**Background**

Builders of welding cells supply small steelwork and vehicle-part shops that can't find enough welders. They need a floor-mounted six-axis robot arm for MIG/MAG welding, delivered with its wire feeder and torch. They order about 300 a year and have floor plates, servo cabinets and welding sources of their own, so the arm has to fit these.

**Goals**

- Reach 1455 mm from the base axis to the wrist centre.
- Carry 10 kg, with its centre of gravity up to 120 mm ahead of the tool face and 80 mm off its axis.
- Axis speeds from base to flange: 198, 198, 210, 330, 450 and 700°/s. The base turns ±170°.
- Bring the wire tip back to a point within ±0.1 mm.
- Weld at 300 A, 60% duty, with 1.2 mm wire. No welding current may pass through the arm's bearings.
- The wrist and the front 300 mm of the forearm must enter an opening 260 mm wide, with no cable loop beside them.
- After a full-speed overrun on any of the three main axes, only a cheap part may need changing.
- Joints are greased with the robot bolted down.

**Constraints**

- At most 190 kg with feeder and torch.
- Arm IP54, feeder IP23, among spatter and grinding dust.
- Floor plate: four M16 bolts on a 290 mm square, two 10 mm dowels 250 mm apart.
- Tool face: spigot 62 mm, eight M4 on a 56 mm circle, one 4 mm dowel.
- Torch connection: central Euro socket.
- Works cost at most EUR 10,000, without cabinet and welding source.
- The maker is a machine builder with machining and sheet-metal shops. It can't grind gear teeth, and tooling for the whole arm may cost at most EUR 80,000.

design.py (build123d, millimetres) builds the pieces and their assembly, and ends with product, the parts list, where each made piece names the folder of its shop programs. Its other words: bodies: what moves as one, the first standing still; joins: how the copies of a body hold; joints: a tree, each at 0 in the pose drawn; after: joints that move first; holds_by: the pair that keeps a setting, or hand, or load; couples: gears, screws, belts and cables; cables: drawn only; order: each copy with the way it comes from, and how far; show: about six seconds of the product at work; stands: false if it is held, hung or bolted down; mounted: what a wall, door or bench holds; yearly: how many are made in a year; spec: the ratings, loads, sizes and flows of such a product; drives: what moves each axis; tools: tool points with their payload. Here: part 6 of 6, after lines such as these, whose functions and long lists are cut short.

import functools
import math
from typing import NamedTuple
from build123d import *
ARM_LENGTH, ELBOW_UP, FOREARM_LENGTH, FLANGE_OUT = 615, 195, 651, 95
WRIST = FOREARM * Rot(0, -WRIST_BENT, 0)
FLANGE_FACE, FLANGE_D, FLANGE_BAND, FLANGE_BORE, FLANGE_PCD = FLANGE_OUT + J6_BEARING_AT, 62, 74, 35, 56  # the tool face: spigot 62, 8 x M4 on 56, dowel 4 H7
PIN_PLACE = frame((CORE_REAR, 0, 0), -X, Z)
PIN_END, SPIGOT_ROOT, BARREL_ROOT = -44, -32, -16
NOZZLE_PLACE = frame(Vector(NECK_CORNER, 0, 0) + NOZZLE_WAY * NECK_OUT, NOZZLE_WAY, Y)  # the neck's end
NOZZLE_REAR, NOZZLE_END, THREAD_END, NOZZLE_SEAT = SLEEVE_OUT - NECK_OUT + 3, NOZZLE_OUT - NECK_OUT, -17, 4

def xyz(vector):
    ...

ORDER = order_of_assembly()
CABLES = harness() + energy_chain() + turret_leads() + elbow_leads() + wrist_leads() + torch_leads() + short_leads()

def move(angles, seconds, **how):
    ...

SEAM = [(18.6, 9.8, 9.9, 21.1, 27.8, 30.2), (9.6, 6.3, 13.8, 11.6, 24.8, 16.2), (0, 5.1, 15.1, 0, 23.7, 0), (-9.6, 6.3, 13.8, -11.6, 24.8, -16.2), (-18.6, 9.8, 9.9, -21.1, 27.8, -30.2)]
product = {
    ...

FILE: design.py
    "tools": [{"on": "Tool flange-1", "at": xyz((WRIST * Pos(-FLANGE_OUT, 0, 0)).position), "payload_kg": 10}],
    # Supply, from the cabinet through the two base plugs; its stop button and gate cut the servo stages and the brake rail.
    #   Motor rails: six servo stages, 220 V three-phase; peak 25 A (J1, J2), 17 A (J3), 9 A (J4), 5 A (J5), 3 A (J6). Power plug, then the J1 and J2
    #     power leads (2.5 mm2), or the power trunk, whose 20 contacts plug into the splitter in the elbow. From it, each by a plug of its own, go the J3 power
    #     lead (1.5 mm2), the J4 lead (0.75 mm2) and the two wrist leads (0.5 mm2). These end in the coupler in the forearm, where the J5 and J6 motors plug in.
    #   Brake rail: 24 V, 3.5 A, one switched output a brake, in the same leads as its motor.
    #   Encoder rail: 5 V, 1 A, with one RS-485 pair an axis. Signal plug, then the J1 and J2 encoder leads, or the signal trunk and the splitter;
    #     from there the J3 encoder lead, and screened pairs in the leads of J4 to J6.
    #   Backup rail: 3.6 V, 0.3 mA, from the battery board (a fuse and a diode to each cell) to the signal plug, and on with the encoder rail.
    #   Earth: from the power plug by 4 mm2 leads to a screw of its own on a bare boss of the base and to one in the connector box,
    #     and by a core in each power lead to its motor's case.
    #   Feeder rail: 24 V, 5 A from the welding source. User socket, user cable, then feed motor, gas valve and inch switch;
    #     the shock sensor's break contact comes back by two cores in the torch cable, the torch socket and the user cable to the cabinet's stop input.
    #   Welding current: 300 A at 60%. Weld inlet, weld cable (50 mm2), stud, torch socket, torch cable, crimp, power pin, sensor core, neck and contact tip;
    #     it returns through the work. Feeder and torch are insulated from the robot, so none of it can pass a bearing or the earth lead.
    #   Gas: 8 mm tube from the gas inlet to the valve, then the torch socket, the torch cable's core hose, the power pin, the sensor core, the neck, the diffuser and the nozzle.
    "cables": CABLES,
    "order": ORDER,
    "show": [
        move(SEAM[0], 1),
        *(move(angles, 0.7, steady=True) for angles in SEAM[1:]),
        move((155, 35, 20, 90, -60, 180), 1.5),
        move((0, 0, 0, 0, 0, 0), 1.4),
    ],
    "stands": False,
    "mounted": ["Base-1"],
    # 155 kg for the arm, and an estimated 11 kg for feeder and torch.
    "spec": {
        "grams": 166000,
        "ip": 54,  # the arm's; the feeder box has vents and is IP23
        "mates": [["Tool flange-1", f"PCD {FLANGE_PCD}"]],
        "flows": [{"of": "argon", "bar": 0.1, "in": xyz((WRIST * PIN_PLACE * Pos(0, 0, PIN_END + 2)).position), "out": xyz((WRIST * NOZZLE_PLACE * Pos(6, 0, NOZZLE_END - 2)).position), "bore": 2}],
    },
}
